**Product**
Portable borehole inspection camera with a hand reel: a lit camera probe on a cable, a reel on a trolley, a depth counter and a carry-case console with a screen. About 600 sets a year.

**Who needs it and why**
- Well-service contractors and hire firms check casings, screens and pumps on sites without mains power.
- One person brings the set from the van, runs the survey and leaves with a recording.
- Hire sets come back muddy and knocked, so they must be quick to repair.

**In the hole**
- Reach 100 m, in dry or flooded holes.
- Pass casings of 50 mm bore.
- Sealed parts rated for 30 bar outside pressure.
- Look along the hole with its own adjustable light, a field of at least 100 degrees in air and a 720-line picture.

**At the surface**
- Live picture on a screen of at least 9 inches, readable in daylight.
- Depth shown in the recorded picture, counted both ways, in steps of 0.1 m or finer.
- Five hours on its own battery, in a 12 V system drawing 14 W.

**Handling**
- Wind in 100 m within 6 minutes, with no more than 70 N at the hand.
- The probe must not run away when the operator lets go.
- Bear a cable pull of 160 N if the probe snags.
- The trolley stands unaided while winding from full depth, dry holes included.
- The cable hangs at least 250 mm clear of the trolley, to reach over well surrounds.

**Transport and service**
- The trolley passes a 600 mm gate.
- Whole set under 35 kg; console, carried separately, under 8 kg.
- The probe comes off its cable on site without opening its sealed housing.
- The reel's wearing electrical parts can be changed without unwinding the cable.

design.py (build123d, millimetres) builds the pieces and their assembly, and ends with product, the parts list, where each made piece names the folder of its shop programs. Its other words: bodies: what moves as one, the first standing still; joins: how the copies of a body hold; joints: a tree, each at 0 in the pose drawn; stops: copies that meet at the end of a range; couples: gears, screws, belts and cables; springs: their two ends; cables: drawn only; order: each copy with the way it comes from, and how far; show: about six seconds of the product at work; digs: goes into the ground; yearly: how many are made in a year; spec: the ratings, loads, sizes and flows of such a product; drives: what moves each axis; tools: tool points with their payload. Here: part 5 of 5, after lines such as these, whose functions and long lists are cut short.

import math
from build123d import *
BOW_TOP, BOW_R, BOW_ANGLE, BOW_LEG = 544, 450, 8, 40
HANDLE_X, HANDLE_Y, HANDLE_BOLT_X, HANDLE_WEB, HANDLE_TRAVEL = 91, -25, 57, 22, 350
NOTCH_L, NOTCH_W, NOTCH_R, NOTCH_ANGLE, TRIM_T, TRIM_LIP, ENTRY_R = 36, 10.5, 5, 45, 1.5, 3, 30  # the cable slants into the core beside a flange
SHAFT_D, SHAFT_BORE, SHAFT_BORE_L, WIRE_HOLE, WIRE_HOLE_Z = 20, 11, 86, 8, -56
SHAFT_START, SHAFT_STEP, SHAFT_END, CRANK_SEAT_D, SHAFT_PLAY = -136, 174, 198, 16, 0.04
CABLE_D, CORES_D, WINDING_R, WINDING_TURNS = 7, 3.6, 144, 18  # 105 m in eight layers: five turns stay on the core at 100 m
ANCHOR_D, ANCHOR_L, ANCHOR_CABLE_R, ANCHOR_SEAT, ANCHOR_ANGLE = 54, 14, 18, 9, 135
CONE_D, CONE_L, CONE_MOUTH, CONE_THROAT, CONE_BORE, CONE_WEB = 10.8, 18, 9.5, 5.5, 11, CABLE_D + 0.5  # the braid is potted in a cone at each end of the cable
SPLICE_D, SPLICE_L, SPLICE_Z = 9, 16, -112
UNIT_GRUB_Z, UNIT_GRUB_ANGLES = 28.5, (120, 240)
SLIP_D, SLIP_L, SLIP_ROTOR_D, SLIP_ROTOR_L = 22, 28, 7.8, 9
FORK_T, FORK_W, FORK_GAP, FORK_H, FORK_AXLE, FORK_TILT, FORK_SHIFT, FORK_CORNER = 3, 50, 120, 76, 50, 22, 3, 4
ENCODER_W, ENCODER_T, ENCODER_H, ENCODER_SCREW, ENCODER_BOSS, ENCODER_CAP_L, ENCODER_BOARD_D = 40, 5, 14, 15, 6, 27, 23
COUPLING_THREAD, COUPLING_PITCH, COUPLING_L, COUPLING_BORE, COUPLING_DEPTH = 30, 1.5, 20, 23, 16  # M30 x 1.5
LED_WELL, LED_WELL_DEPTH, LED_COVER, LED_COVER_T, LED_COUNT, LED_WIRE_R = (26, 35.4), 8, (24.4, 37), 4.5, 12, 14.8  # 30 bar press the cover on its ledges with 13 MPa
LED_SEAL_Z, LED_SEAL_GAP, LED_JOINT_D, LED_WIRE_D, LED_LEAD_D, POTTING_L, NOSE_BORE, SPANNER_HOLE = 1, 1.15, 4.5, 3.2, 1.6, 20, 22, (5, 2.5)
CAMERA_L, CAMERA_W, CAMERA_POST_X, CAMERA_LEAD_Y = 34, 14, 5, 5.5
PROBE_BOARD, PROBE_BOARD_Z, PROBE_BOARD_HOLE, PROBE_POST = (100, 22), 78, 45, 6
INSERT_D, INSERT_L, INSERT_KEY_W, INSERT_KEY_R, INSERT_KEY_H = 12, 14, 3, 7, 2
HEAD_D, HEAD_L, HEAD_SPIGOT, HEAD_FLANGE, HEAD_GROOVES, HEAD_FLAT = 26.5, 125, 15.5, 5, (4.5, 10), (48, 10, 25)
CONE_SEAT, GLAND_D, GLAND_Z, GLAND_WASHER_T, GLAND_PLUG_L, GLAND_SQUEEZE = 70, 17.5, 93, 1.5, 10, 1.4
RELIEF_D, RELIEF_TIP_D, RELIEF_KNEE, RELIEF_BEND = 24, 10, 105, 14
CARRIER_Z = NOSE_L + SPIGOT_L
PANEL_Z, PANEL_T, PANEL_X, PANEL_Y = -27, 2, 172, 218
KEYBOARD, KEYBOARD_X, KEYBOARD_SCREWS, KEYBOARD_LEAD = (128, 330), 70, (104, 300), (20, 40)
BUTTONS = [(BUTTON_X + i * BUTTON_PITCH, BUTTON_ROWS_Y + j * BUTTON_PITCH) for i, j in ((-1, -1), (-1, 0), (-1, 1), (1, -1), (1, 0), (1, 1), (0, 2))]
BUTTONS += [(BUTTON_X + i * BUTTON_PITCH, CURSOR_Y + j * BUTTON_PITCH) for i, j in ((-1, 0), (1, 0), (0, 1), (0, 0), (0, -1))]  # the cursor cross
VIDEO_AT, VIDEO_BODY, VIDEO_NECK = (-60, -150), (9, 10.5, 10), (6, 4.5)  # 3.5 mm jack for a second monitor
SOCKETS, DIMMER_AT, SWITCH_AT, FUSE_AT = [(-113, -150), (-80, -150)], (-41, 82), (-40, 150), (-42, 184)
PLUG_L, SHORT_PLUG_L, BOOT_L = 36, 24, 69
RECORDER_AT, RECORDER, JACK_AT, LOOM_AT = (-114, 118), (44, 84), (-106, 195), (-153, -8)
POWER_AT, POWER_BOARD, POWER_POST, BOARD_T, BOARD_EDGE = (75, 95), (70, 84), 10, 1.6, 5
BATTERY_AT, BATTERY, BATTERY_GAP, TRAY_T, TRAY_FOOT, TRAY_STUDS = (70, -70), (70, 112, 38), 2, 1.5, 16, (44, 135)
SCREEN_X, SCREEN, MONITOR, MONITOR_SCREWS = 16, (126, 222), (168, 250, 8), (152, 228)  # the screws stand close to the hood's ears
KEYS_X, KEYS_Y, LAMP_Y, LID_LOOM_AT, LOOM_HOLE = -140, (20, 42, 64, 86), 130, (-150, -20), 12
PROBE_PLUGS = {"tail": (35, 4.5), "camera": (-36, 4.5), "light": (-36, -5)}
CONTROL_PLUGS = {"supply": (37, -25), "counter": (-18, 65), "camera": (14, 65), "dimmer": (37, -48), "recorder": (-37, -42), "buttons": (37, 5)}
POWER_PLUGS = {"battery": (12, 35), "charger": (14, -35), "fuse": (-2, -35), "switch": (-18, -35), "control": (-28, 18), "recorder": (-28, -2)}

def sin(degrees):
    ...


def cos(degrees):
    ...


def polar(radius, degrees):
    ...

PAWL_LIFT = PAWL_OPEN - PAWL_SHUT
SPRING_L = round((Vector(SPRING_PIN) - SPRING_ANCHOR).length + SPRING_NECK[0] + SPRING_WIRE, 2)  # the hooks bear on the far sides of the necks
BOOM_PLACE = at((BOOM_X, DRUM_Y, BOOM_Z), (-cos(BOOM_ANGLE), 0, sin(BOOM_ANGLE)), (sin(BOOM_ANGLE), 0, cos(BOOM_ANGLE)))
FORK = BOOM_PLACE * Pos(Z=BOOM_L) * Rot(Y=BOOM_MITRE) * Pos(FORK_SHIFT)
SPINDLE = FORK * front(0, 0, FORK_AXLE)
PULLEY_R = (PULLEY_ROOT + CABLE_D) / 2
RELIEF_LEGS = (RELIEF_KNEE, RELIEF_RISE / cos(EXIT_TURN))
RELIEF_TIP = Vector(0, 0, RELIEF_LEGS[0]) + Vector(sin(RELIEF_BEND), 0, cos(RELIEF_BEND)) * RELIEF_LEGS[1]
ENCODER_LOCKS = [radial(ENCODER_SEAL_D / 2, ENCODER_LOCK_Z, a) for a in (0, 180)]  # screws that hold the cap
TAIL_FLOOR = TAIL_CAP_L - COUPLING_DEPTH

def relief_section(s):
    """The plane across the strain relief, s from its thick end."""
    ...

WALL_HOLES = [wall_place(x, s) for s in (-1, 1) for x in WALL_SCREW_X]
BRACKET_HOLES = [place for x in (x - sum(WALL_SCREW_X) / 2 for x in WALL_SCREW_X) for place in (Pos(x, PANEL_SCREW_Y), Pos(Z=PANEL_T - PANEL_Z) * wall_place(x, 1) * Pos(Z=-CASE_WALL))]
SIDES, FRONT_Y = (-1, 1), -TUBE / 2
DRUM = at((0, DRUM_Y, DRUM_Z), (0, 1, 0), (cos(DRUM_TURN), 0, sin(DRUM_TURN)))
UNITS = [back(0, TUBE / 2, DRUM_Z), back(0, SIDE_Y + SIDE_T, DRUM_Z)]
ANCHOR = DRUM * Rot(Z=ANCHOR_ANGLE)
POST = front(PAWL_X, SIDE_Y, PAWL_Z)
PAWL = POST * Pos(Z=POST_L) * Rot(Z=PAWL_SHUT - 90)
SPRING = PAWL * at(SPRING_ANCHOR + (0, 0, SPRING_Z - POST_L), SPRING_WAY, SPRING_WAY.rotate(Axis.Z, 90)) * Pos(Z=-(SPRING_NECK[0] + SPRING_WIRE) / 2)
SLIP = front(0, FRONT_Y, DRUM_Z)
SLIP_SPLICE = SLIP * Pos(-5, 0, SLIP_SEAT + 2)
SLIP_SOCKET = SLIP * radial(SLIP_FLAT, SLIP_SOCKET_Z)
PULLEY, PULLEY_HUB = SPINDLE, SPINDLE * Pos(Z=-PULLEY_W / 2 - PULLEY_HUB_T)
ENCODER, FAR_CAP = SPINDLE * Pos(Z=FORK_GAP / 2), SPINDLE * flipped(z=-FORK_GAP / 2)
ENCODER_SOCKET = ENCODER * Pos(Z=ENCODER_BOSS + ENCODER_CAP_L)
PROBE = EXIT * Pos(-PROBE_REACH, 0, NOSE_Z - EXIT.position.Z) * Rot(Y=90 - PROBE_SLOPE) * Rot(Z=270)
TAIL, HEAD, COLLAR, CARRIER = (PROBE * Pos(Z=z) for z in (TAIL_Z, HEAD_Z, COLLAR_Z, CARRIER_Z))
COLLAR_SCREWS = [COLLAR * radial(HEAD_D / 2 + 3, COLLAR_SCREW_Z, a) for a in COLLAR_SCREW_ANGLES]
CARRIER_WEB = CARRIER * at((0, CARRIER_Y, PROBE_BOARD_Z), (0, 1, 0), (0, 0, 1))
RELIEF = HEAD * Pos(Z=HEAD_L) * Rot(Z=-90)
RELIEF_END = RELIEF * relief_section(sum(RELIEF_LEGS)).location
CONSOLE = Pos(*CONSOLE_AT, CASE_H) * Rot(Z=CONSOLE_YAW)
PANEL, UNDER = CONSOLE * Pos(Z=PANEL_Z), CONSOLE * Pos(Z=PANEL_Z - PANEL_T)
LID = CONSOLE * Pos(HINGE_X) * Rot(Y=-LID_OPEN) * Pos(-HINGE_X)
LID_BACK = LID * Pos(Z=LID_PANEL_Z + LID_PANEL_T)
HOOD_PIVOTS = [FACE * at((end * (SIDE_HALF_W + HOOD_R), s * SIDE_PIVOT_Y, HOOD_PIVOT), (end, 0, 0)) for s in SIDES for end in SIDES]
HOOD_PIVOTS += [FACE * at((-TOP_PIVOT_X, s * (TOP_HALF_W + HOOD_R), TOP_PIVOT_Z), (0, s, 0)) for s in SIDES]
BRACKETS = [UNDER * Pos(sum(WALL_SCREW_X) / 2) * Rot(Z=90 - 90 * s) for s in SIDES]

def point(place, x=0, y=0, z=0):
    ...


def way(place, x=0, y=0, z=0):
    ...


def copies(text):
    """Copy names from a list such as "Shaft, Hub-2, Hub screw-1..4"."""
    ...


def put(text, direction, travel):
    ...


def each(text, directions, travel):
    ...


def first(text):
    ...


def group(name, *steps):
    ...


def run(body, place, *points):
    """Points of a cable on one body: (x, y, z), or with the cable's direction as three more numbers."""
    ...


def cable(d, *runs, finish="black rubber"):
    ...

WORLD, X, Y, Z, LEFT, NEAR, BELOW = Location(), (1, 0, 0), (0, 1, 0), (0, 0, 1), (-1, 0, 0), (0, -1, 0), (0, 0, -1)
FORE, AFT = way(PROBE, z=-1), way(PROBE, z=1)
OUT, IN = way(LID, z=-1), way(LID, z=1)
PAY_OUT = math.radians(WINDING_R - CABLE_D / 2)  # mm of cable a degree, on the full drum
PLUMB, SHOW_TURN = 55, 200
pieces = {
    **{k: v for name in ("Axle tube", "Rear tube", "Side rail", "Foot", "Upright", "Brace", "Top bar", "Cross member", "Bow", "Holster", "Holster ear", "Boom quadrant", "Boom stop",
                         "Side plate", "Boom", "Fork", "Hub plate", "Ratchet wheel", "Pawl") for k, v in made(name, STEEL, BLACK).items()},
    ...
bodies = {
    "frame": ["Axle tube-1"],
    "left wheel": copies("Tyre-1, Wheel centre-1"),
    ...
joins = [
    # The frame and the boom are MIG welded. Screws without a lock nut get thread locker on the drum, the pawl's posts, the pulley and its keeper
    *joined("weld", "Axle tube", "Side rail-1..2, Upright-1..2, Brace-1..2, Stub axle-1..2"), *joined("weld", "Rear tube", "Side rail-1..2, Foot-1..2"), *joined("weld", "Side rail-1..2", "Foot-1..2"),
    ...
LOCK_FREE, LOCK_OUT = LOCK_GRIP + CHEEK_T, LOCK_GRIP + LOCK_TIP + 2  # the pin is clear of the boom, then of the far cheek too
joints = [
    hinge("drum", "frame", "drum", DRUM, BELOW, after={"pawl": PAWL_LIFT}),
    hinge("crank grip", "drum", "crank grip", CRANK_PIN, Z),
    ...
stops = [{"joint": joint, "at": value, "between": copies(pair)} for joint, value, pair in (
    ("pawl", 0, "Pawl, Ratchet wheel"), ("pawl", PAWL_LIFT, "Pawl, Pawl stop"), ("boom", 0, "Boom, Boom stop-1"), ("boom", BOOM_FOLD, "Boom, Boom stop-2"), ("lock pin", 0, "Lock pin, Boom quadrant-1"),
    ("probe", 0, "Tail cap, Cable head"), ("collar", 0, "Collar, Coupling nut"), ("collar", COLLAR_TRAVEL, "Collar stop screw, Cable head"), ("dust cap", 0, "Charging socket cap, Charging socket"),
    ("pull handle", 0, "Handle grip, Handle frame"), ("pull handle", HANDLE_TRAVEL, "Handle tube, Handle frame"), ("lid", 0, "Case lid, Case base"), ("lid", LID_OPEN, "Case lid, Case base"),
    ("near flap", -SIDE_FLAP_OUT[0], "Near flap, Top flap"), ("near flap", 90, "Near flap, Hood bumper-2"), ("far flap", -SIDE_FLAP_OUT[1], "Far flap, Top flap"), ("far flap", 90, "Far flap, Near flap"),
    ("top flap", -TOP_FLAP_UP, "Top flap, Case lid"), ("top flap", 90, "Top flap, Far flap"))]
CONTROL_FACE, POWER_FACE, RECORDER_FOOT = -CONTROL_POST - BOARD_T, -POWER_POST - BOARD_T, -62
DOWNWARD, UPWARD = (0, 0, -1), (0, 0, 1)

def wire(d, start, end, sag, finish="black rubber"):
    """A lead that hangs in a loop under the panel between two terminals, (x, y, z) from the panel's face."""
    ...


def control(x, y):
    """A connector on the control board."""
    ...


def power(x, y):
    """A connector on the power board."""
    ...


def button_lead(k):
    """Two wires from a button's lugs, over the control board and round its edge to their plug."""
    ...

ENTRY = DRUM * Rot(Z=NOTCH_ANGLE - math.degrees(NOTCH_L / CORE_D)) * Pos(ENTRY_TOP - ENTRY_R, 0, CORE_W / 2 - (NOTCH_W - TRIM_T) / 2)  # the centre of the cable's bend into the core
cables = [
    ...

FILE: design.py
    cable(CABLE_D, run("cable head", RELIEF, (*RELIEF_TIP, -sin(RELIEF_BEND), 0, -cos(RELIEF_BEND)), (*relief_section(RELIEF_LEGS[0] + 8).origin, -sin(RELIEF_BEND), 0, -cos(RELIEF_BEND)),
                       (0, 0, RELIEF_LEGS[0] - 8, *DOWNWARD), (0, 0, CONE_SEAT - HEAD_L, *DOWNWARD))),
    cable(CORES_D, run("cable head", HEAD, (0, 0, CONE_SEAT, *DOWNWARD), (0, 0, INSERT_L, *DOWNWARD))),
    # Inside the drum: notch, anchor, hollow shaft, slip ring, hub socket. The first plug draws out of the shaft's end, so that the slip ring is changed with the cable on
    cable(CABLE_D, run("drum", ENTRY, *[(*polar(ENTRY_R, a), 0, *polar(1, a + 90), 0) for a in (0, 45, 90)], (-48, 22, -1, -1, -0.18, -0.05)),
          run("drum", ANCHOR, (ANCHOR_CABLE_R, 0, 32, *DOWNWARD), (ANCHOR_CABLE_R, 0, ANCHOR_SEAT, *DOWNWARD))),
    cable(CORES_D, run("drum", ANCHOR, (ANCHOR_CABLE_R, 0, ANCHOR_SEAT, *DOWNWARD), (ANCHOR_CABLE_R, 0, ANCHOR_SEAT - CONE_L - 2, *DOWNWARD), (24, 0, WIRE_HOLE_Z + 15, *DOWNWARD),
                       (11, 0, WIRE_HOLE_Z + 1, -1, 0, -0.15), (0, 0, WIRE_HOLE_Z - 12, *DOWNWARD), (0, 0, SPLICE_Z + SPLICE_L, *DOWNWARD))),
    cable(3, run("drum", DRUM, (0, 0, SPLICE_Z, *DOWNWARD), (0, 0, SHAFT_START + SLIP_ROTOR_L - 0.5, *DOWNWARD))),
    cable(3, run("frame", SLIP_SPLICE, (0, 0, -2, *UPWARD), (0, 0, 0, *UPWARD))),
    cable(1.2, run("frame", SLIP_SPLICE, (0, 0, SPLICE_L, *UPWARD), (4, 0, SPLICE_L + 4, *X)), run("frame", SLIP_SOCKET, (2, 0, -8, 0, 0, 1))),
    cable(2, run("boom", ENCODER, (0, 0, ENCODER_H + BOARD_T, *UPWARD)), run("boom", ENCODER_SOCKET, (0, 0, -8, *UPWARD))),
    # Link leads
    cable(5, run("frame", SLIP_SOCKET, (0, 0, PLUG_L, *UPWARD)),
          run("frame", WORLD, (104, -48, 280), (152, -58, 238), (178, -75, 160), (181, -105, 85), (157, -130, 22), (103, -173, 3), (16, -211, 3), (-53, -169, 3), (-80, -85, 3), (-45, -22, 3), (40, -6, 3),
              (160, -20, 3), (215, -72, 3), (285, -95, 3), (342, -138, 5), (385, -158, 55), (410, -165, 140), (442, -152, 205), (500, -112, 232), (552, -86, 212)),
          run("camera plug", PANEL, (*SOCKETS[1], PLUG_L, *DOWNWARD))),
    cable(5, run("boom", ENCODER_SOCKET, (0, 0, SHORT_PLUG_L, *UPWARD)),
          run("frame", WORLD, (-521, 2, 390), (-504, -6, 335), (-477, -12, 251), (-447, -14, 170), (-430, -50, 76), (-405, -100, 10), (-347, -172, 2.5), (-239, -274, 2.5), (-152, -334, 2.5), (-59, -317, 2.5),
              (29, -270, 2.5), (113, -315, 8), (156, -391, 2.5), (98, -469, 2.5), (34, -455, 2.5), (0, -388, 2.5), (42, -303, 2.5), (130, -284, 2.5), (220, -265, 2.5), (308, -226, 4), (368, -186, 50),
              (400, -172, 135), (432, -156, 205), (485, -112, 238), (522, -80, 226)),
          run("counter plug", PANEL, (*SOCKETS[0], BOOT_L, *DOWNWARD))),
    # Inside the probe. The tail's lead is long enough to be plugged in with the nose out, and lies in a coil round the axis, where it takes the twist of screwing the nose in
    cable(3, run("probe", TAIL, (0, 0, TAIL_FLOOR - INSERT_L, *DOWNWARD), (0, 0, -8, *DOWNWARD), *[(*polar(11, 90 * k), -18 - 5.5 * k) for k in range(14)]), run("probe", CARRIER_WEB, (50, 4.5, 15), (*PROBE_PLUGS["tail"], PROBE_POST + BOARD_T, *DOWNWARD))),
    cable(3, run("probe", PROBE, (0, CAMERA_LEAD_Y, CAMERA_L - 1.5, *UPWARD), (0, CAMERA_LEAD_Y, CARRIER_Z + 8, *UPWARD)), run("probe", CARRIER_WEB, (-50, 4.5, 16), (*PROBE_PLUGS["camera"], PROBE_POST + BOARD_T, *DOWNWARD))),
    cable(LED_LEAD_D, run("probe", PROBE, (0, LED_WIRE_R, LED_WELL_DEPTH, *UPWARD), (0, LED_WIRE_R, CARRIER_Z + 4, *UPWARD)),
          run("probe", CARRIER_WEB, (-50, -5, 16), (*PROBE_PLUGS["light"], PROBE_POST + BOARD_T, *DOWNWARD)), finish="red plastic"),
    # Under the panel
    cable(3.5, run("frame", PANEL, (BATTERY_AT[0] + BATTERY[0] / 2, BATTERY_AT[1] + 30, -20, *X), (122, -15, -28), (100, 40, -34), (*power(*POWER_PLUGS["battery"]), *UPWARD)), finish="red plastic"),
    wire(3, (*JACK_AT, -15 + PANEL_T), power(*POWER_PLUGS["charger"]), 70, "red plastic"),
    wire(3, (*FUSE_AT, -28), power(*POWER_PLUGS["fuse"]), 55, "red plastic"),
    wire(3, (*SWITCH_AT, -24), power(*POWER_PLUGS["switch"]), 45, "red plastic"),
    wire(3, control(*CONTROL_PLUGS["supply"]), power(*POWER_PLUGS["control"]), 58),
    wire(3, (RECORDER_AT[0] + 10, RECORDER_AT[1] + 15, RECORDER_FOOT), power(*POWER_PLUGS["recorder"]), 90),
    wire(3, (*SOCKETS[0], -8), control(*CONTROL_PLUGS["counter"]), 60),
    wire(3, (*SOCKETS[1], -8), control(*CONTROL_PLUGS["camera"]), 60),
    wire(2, (*DIMMER_AT, -PANEL_T - 9), control(*CONTROL_PLUGS["dimmer"]), 50),
    *[button_lead(k) for k in range(len(BUTTONS))],
    wire(3, (RECORDER_AT[0], RECORDER_AT[1] - 22, RECORDER_FOOT), control(*CONTROL_PLUGS["recorder"]), 84),
    wire(2, (*VIDEO_AT, -PANEL_T - VIDEO_BODY[2]), (RECORDER_AT[0] - 10, RECORDER_AT[1] - 15, RECORDER_FOOT), 100),
    wire(3, (*KEYBOARD_LEAD, 0), (RECORDER_AT[0] + 10, RECORDER_AT[1] - 8, RECORDER_FOOT), 88),
    # Loom across the hinge, and the monitor's keys
    cable(5, run("frame", PANEL, (RECORDER_AT[0] - 10, RECORDER_AT[1], RECORDER_FOOT, *DOWNWARD), (-142, 60, -88), (*LOOM_AT, -25, *UPWARD), (*LOOM_AT, 4, *UPWARD)),
          run("lid", LID_BACK, (*LID_LOOM_AT, -8, *UPWARD), (*LID_LOOM_AT, 3, *UPWARD), (-125, -20, 21, *X), (-60, -20, 17, *X), (SCREEN_X - 28, -20, MONITOR[2] + 8, *X))),
    cable(2, run("lid", LID_BACK, (KEYS_X, 75, 5 + BOARD_T, *UPWARD), (-110, 55, 18), (SCREEN_X - 28, 25, MONITOR[2] + 8, *X))),
]

order = [
    # Frame
    first("Axle tube"), *each("Stub axle-1..2", (LEFT, X), 30), put("Side rail-1..2", Y, 20), put("Rear tube", Y, 40), put("Foot-1..2", BELOW, 20), put("Upright-1..2", Z, 20),
    put("Cross member, Top bar", NEAR, 40), put("Bow", Z, 30), put("Brace-1..2", NEAR, 40), group("holster", first("Holster"), put("Holster ear-1..2", NEAR, 20)), put("@holster", NEAR, 20),
    group("boom foot", first("Boom quadrant"), put("Boom stop-1..2", NEAR, 20), put("Boom quadrant-2", NEAR, 20)), put("@boom foot", Z, 40),
    put("Holster floor", BELOW, 20), put("Holster bolt", LEFT, 35), put("Holster nut", X, 15), put("Tube plug-1..2", BELOW, 20), *each("Tube plug-3..4", [(s * cos(BOW_ANGLE), 0, -sin(BOW_ANGLE)) for s in SIDES], 20),
    put("Tyre-1, Wheel centre-1", LEFT, 70), put("Tyre-2, Wheel centre-2", X, 70), *each("Axle washer-1..2", (LEFT, X), 20), *each("Axle nut-1..2", (LEFT, X), 20),
    put("Handle spacer-1..4, Cross member spacer-1..2", NEAR, 25), put("Tube spacer-1..2", Y, 25),
    put("Handle frame, Handle tube-1..2, Handle grip, Handle button", NEAR, 80), put("Handle bolt-1..4", NEAR, 60), put("Handle nut-1..4", Y, 15),
    # Drum
    group("near hub", first("Plain hub"), put("Hub plate-1", Y, 10), put("Hub screw-1..4", Y, 20)),
    group("far hub", first("Hub"), put("Hub plate-2", NEAR, 10), put("Hub screw-5..8", NEAR, 20)),
    group("core", first("Core"), put("Core grommet", Y, 20)),
    *[group(f"cone {k}", first(f"Anchor cone-{k}"), {"put": [f"Anchor resin-{k}"], "in_place": "poured"}) for k in (1, 2)],
    # The cable's inner end is led through core and ring, and potted. Its cores go out through the shaft and get their plug while the drum is still open
    group("drum", first("Shaft"), put("Anchor ring", Y, 220), put("Anchor screw", way(ANCHOR, -1), 20), put("@cone 2", NEAR, 15), put("Cable splice-1", NEAR, 50), put("Key-1", way(DRUM, 1), 10),
          put("@near hub", NEAR, 90), put("Hub set screw-1", way(DRUM, -1), 20), put("Flange-1", Y, 300), put("Tie rod-1..4", Y, 20), put("Tie screw-1..4", NEAR, 15), put("@core", Y, 280),
          put("Flange-2", Y, 150), put("@far hub", Y, 150), put("Tie screw-5..8", Y, 15), put("Hub set screw-2", way(DRUM, -1), 20), put("Ratchet wheel", Y, 110), put("Ratchet screw-1..4", Y, 20),
          put("Bearing housing-1, Bearing outer ring-1, Bearing inner ring-1", NEAR, 40),
          *each("Bearing set screw-1..2", [way(UNITS[0], *polar(1, a)) for a in UNIT_GRUB_ANGLES], 8), put("Shaft pilot", NEAR, 15), put("Rotor sleeve", NEAR, 12), put("Slip ring stator, Slip ring rotor", NEAR, 15),
          {"put": ["Cable winding-1"], "in_place": "wound"}),
    put("@drum", Y, 330), put("Cross member washer-1..2", NEAR, 10), put("Cross member bolt-1..2", NEAR, 55), put("Bearing nut-1..2", Y, 16),
    group("pawl", first("Pawl"), put("Spring pin", NEAR, 10), put("Pawl grip", way(PAWL, -1), 45)),
    group("side plate", first("Side plate"), put("Crank bearing housing, Crank bearing outer ring, Crank bearing inner ring", Y, 10), put("Bearing bolt-1..2", NEAR, 35), put("Crank bearing nut-1..2", Y, 20),
          put("Pawl post", NEAR, 10), put("Side plate washer-3", Y, 10), put("Post bolt", Y, 20), put("Pawl stop", NEAR, 10), put("Stop bolt", Y, 20), put("@pawl", NEAR, 25),
          put("Pawl clip", way(POST, -1), 15), put("Pawl spring", NEAR, 15)),
    put("@side plate", Y, 120), put("Side plate washer-1..2", Y, 10), put("Side plate bolt-1..2", Y, 45), put("Side plate nut-1..2", NEAR, 20),
    *each("Crank bearing set screw-1..2", [way(UNITS[1], *polar(1, a)) for a in UNIT_GRUB_ANGLES], 8),
    put("Key-2", way(DRUM, 1), 10), put("Crank, Crank spindle, Crank grip", Y, 40), put("Crank washer", Y, 20), put("Crank screw", Y, 30), put("Crank cap", Y, 10),
    # Both sockets on the reel are screwed in with their pigtails free, and plugged in afterwards
    group("hub", first("Slip ring housing"), put("Hub socket", X, 12), put("Cable splice-2", Y, 40)),
    put("@hub", NEAR, 25), put("Housing screw-1..3", NEAR, 50), put("Stator screw", way(SLIP, *polar(1, -45)), 10), put("Camera plug-1, Camera plug ring-1", X, 10),
    # Boom
    group("pulley", first("Pulley hub"), put("Pulley", NEAR, 40), put("Pulley screw-1..4", NEAR, 25)),
    group("encoder cap", first("Encoder cap"), put("Encoder socket", NEAR, 12)),
    group("boom", first("Boom"), put("Fork", way(FORK, z=1), 20), put("@pulley", way(FORK, z=1), 80), put("Spindle", NEAR, FORK_GAP + 15), put("Magnet", NEAR, 10),
          put("Pulley bearing inner-1, Pulley bearing outer-1", NEAR, 20), put("Spindle clip", way(ENCODER, -1), 12), put("Pulley bearing inner-2, Pulley bearing outer-2", Y, 20),
          put("Encoder housing", NEAR, 20), put("Encoder screw-1..4", NEAR, 20),
          put("Bearing cap", Y, 15), put("Bearing cap screw-1..4", Y, 15), put("Pulley set screw", way(SPINDLE, y=1), 10), put("Encoder board", NEAR, 10), put("Encoder seal", NEAR, 10),
          put("@encoder cap", NEAR, 15), *each("Encoder cap screw-1..2", [way(ENCODER * lock, z=1) for lock in ENCODER_LOCKS], 8), put("Encoder plug, Encoder plug ring", NEAR, 10)),
    put("@boom", way(BOOM_PLACE, z=1), 90), put("Boom washer-1..2", X, 40), put("Boom bolt", NEAR, 60), put("Boom nut", Y, 20), put("Lock pin, Lock pin ring", Y, LOCK_OUT),
    # Probe
    group("nose", first("Nose cap"), put("Window cushion", FORE, 15), put("Window", FORE, 15), put("Window seal", FORE, 15), put("Window retainer", FORE, 10), put("LED board", FORE, 15),
          # The air under the cover leaves by the leads' hole, which is potted afterwards
          group("cover", first("LED cover"), put("Outer LED seal, Inner LED seal", FORE, 6)), put("@cover", FORE, 10), {"put": ["Lead potting-1"], "in_place": "poured"}, put("Housing seal-1", AFT, 30), put("Housing seal-2", AFT, 30),
          group("carrier", first("Carrier"), put("Probe standoff-1..2, Desiccant", way(PROBE, y=-1), 10), put("Carrier grommet", AFT, 10),
                group("camera", first("Camera, Lens"), put("Camera spacer-1..2", AFT, 10)), put("@camera", FORE, 10), put("Camera screw-1..2", AFT, 10)),
          put("@carrier", AFT, 55), put("Carrier screw-1..2", AFT, 10), put("Probe board", way(PROBE, y=1), 25), put("Probe board screw-1..2", way(PROBE, y=1), 20)),
    group("head", first("Cable head"), put("Spigot seal-2", FORE, 20), put("Spigot seal-1", FORE, 20), put("@cone 1", FORE, 75), put("Pin insert", FORE, 20), put("Coupling nut", AFT, 130), put("Collar", AFT, 100),
          put("Collar ring", AFT, 90), *each("Collar stop screw, Collar screw-1..2", [way(place, z=1) for place in COLLAR_SCREWS], 8), put("Gland washer-1", AFT, 40),
          put("Gland plug", AFT, 40), put("Gland washer-2", AFT, 30), put("Gland nut", AFT, 25), put("Strain relief", AFT, 30), put("Cable sleeve", way(RELIEF_END, z=1), 10)),
    # The collar stands back while the nut is screwed up, and is then slid home and locked
    group("probe", first("Tail cap"), put("Guide pin", AFT, 25), put("Socket insert", AFT, 35), put("Housing seal-3", FORE, 30), put("Housing seal-4", FORE, 30),
          put("Pressure tube", FORE, 40), put("@nose", FORE, 170), put("@head", AFT, 30)),
    put("@probe", LEFT, 60), put("Cable keeper", LEFT, 20), put("Keeper screw", Y, 15),
    # Console
    group("panel", first("Panel"), put("Control standoff-1..4, Power standoff-1..4, Tray stud-1..4", Z, 25), put("Recorder nut-1..2, Battery pad", BELOW, 10),
          put("Button-1..12, Counter socket, Camera socket, Main switch, Fuse holder, Charging socket", Z, 35),
          put("Button nut-1..12, Socket nut-1..2, Switch nut, Fuse nut, Charging socket nut", BELOW, 35), put("Dimmer, Dimmer shaft, Video socket", BELOW, 20), put("Dimmer nut, Video socket nut", Z, 20),
          put("Knob, Knob inlay", Z, 20), put("Charging socket cap", Z, 10),
          put("Recorder, Recorder ports", Z, 70), put("Recorder screw-1..2", Z, 10), put("Panel grommet", Z, 10), put("Keyboard", Z, 10), put("Keyboard screw-1..4", BELOW, 10),
          put("Control board, Power board", BELOW, 20), put("Control board screw-1..4, Power board screw-1..4", BELOW, 10), put("Battery", BELOW, 20), put("Battery tray", BELOW, 50),
          put("Tray nut-1..4", BELOW, 12)),
    group("hood", first("Bezel"), put("Hood bumper-1..2", OUT, 10), put("Near flap, Far flap", OUT, 30), put("Hood spring washer-1..4", IN, 15), *each("Hood rivet-1..4", [way(p, z=1) for p in HOOD_PIVOTS], 8),
          put("Top flap", way(LID, 1), 30), put("Hood spring washer-5..6", IN, 15), *each("Hood rivet-5..6", [way(p, z=1) for p in HOOD_PIVOTS[4:]], 8)),
    group("display", first("Lid panel"), put("Lid grommet", OUT, 10), put("Monitor, Screen, Screen bed, Display driver", IN, 10), put("Monitor keys, Monitor lamp", IN, 15), put("Key board screw-1..2", OUT, 10),
          put("@hood", OUT, 10), put("Bezel screw-1..4", OUT, 10)),
    *[group(f"bracket {k + 1}", first(f"Panel bracket-{k + 1}"), *each(f"Bracket nut-{4 * k + 1}..{4 * k + 4}", [way(bracket * hole, z=-1) for hole in BRACKET_HOLES], 5)) for k, bracket in enumerate(BRACKETS)],
    group("console", first("Case base, Case lid, Gasket, Hinge pin-1..2, Latch-1..2, Latch pin-1..2, Carrying handle, Carrying handle pin-1..2"), put("@bracket 1, @bracket 2", Z, 90),
          *[step for name in ("Wall seal-1..4", "Wall screw-1..4") for step in each(name, [way(CONSOLE * hole, z=1) for hole in WALL_HOLES], 14)], put("@panel", Z, 110), put("Panel screw-1..4", Z, 12),
          put("Lid insert-1..8", OUT, 20), put("@display", OUT, 50), put("Lid panel screw-1..8", OUT, 15), put("Counter plug, Counter plug ring", Z, 15), put("Camera plug-2, Camera plug ring-2", Z, 15)),
    put("@console", X, 100),
]

product = {
    "name": "Portable borehole inspection camera with hand reel",
    "yearly": 600,
    "pieces": pieces,
    "bodies": bodies,
    "joins": joins,
    "joints": joints,
    "stops": stops,
    "couples": [{"follows": "depth", "drive": "drum", "ratio": PAY_OUT, "drum": "Cable winding-1"},
                {"follows": "probe", "drive": "coupling nut", "ratio": COUPLING_PITCH / 360, "between": ["Tail cap-1", "Coupling nut-1"]}],
    "springs": [{"copy": "Pawl spring-1", "from": ["frame", point(SPRING)], "to": ["pawl", point(SPRING, z=SPRING_L)]}],
    "cables": cables,
    "order": order,
    "digs": copies("Nose cap, Window retainer, LED cover, Pressure tube, Tail cap, Cable head, Coupling nut, Collar, Collar ring, Strain relief, Cable sleeve"),  # down the borehole
    "drives": [],  # cranked by hand: the product has no motor
    "tools": [{"on": "Nose cap-1", "at": point(PROBE), "payload_kg": 6}],
    "show": [
        {"light": True, "seconds": 0.3},
        {"move": {"swing": PLUMB, "dimmer": 100, "pawl": PAWL_LIFT}, "seconds": 1.2},
        {"move": {"drum": SHOW_TURN, "crank grip": -SHOW_TURN, "pulley": math.degrees(SHOW_TURN * PAY_OUT / PULLEY_R)}, "seconds": 2},  # the cable turns the pulley by friction
        {"move": {"drum": 0, "crank grip": 0, "pulley": 0}, "seconds": 2},
        {"move": {"pawl": 0, "pull handle": HANDLE_TRAVEL}, "seconds": 1},
    ],
    "spec": {"grams": 27000, "volts": 12, "watts": 14, "run_hours": 5,
             "loads": [{"on": "Pulley-1", "newtons": 240, "way": (0.66, 0, -0.75), "at": point(PULLEY)},  # both legs of the cable, at twice the 80 N of 100 m paid out
                       {"joint": "drum", "newton_metres": 16},  # the same pull on the pawl
                       *[{"in": name, "bar": 30} for name in copies("Pressure tube, LED cover, Window")]]},  # the water presses from outside
}
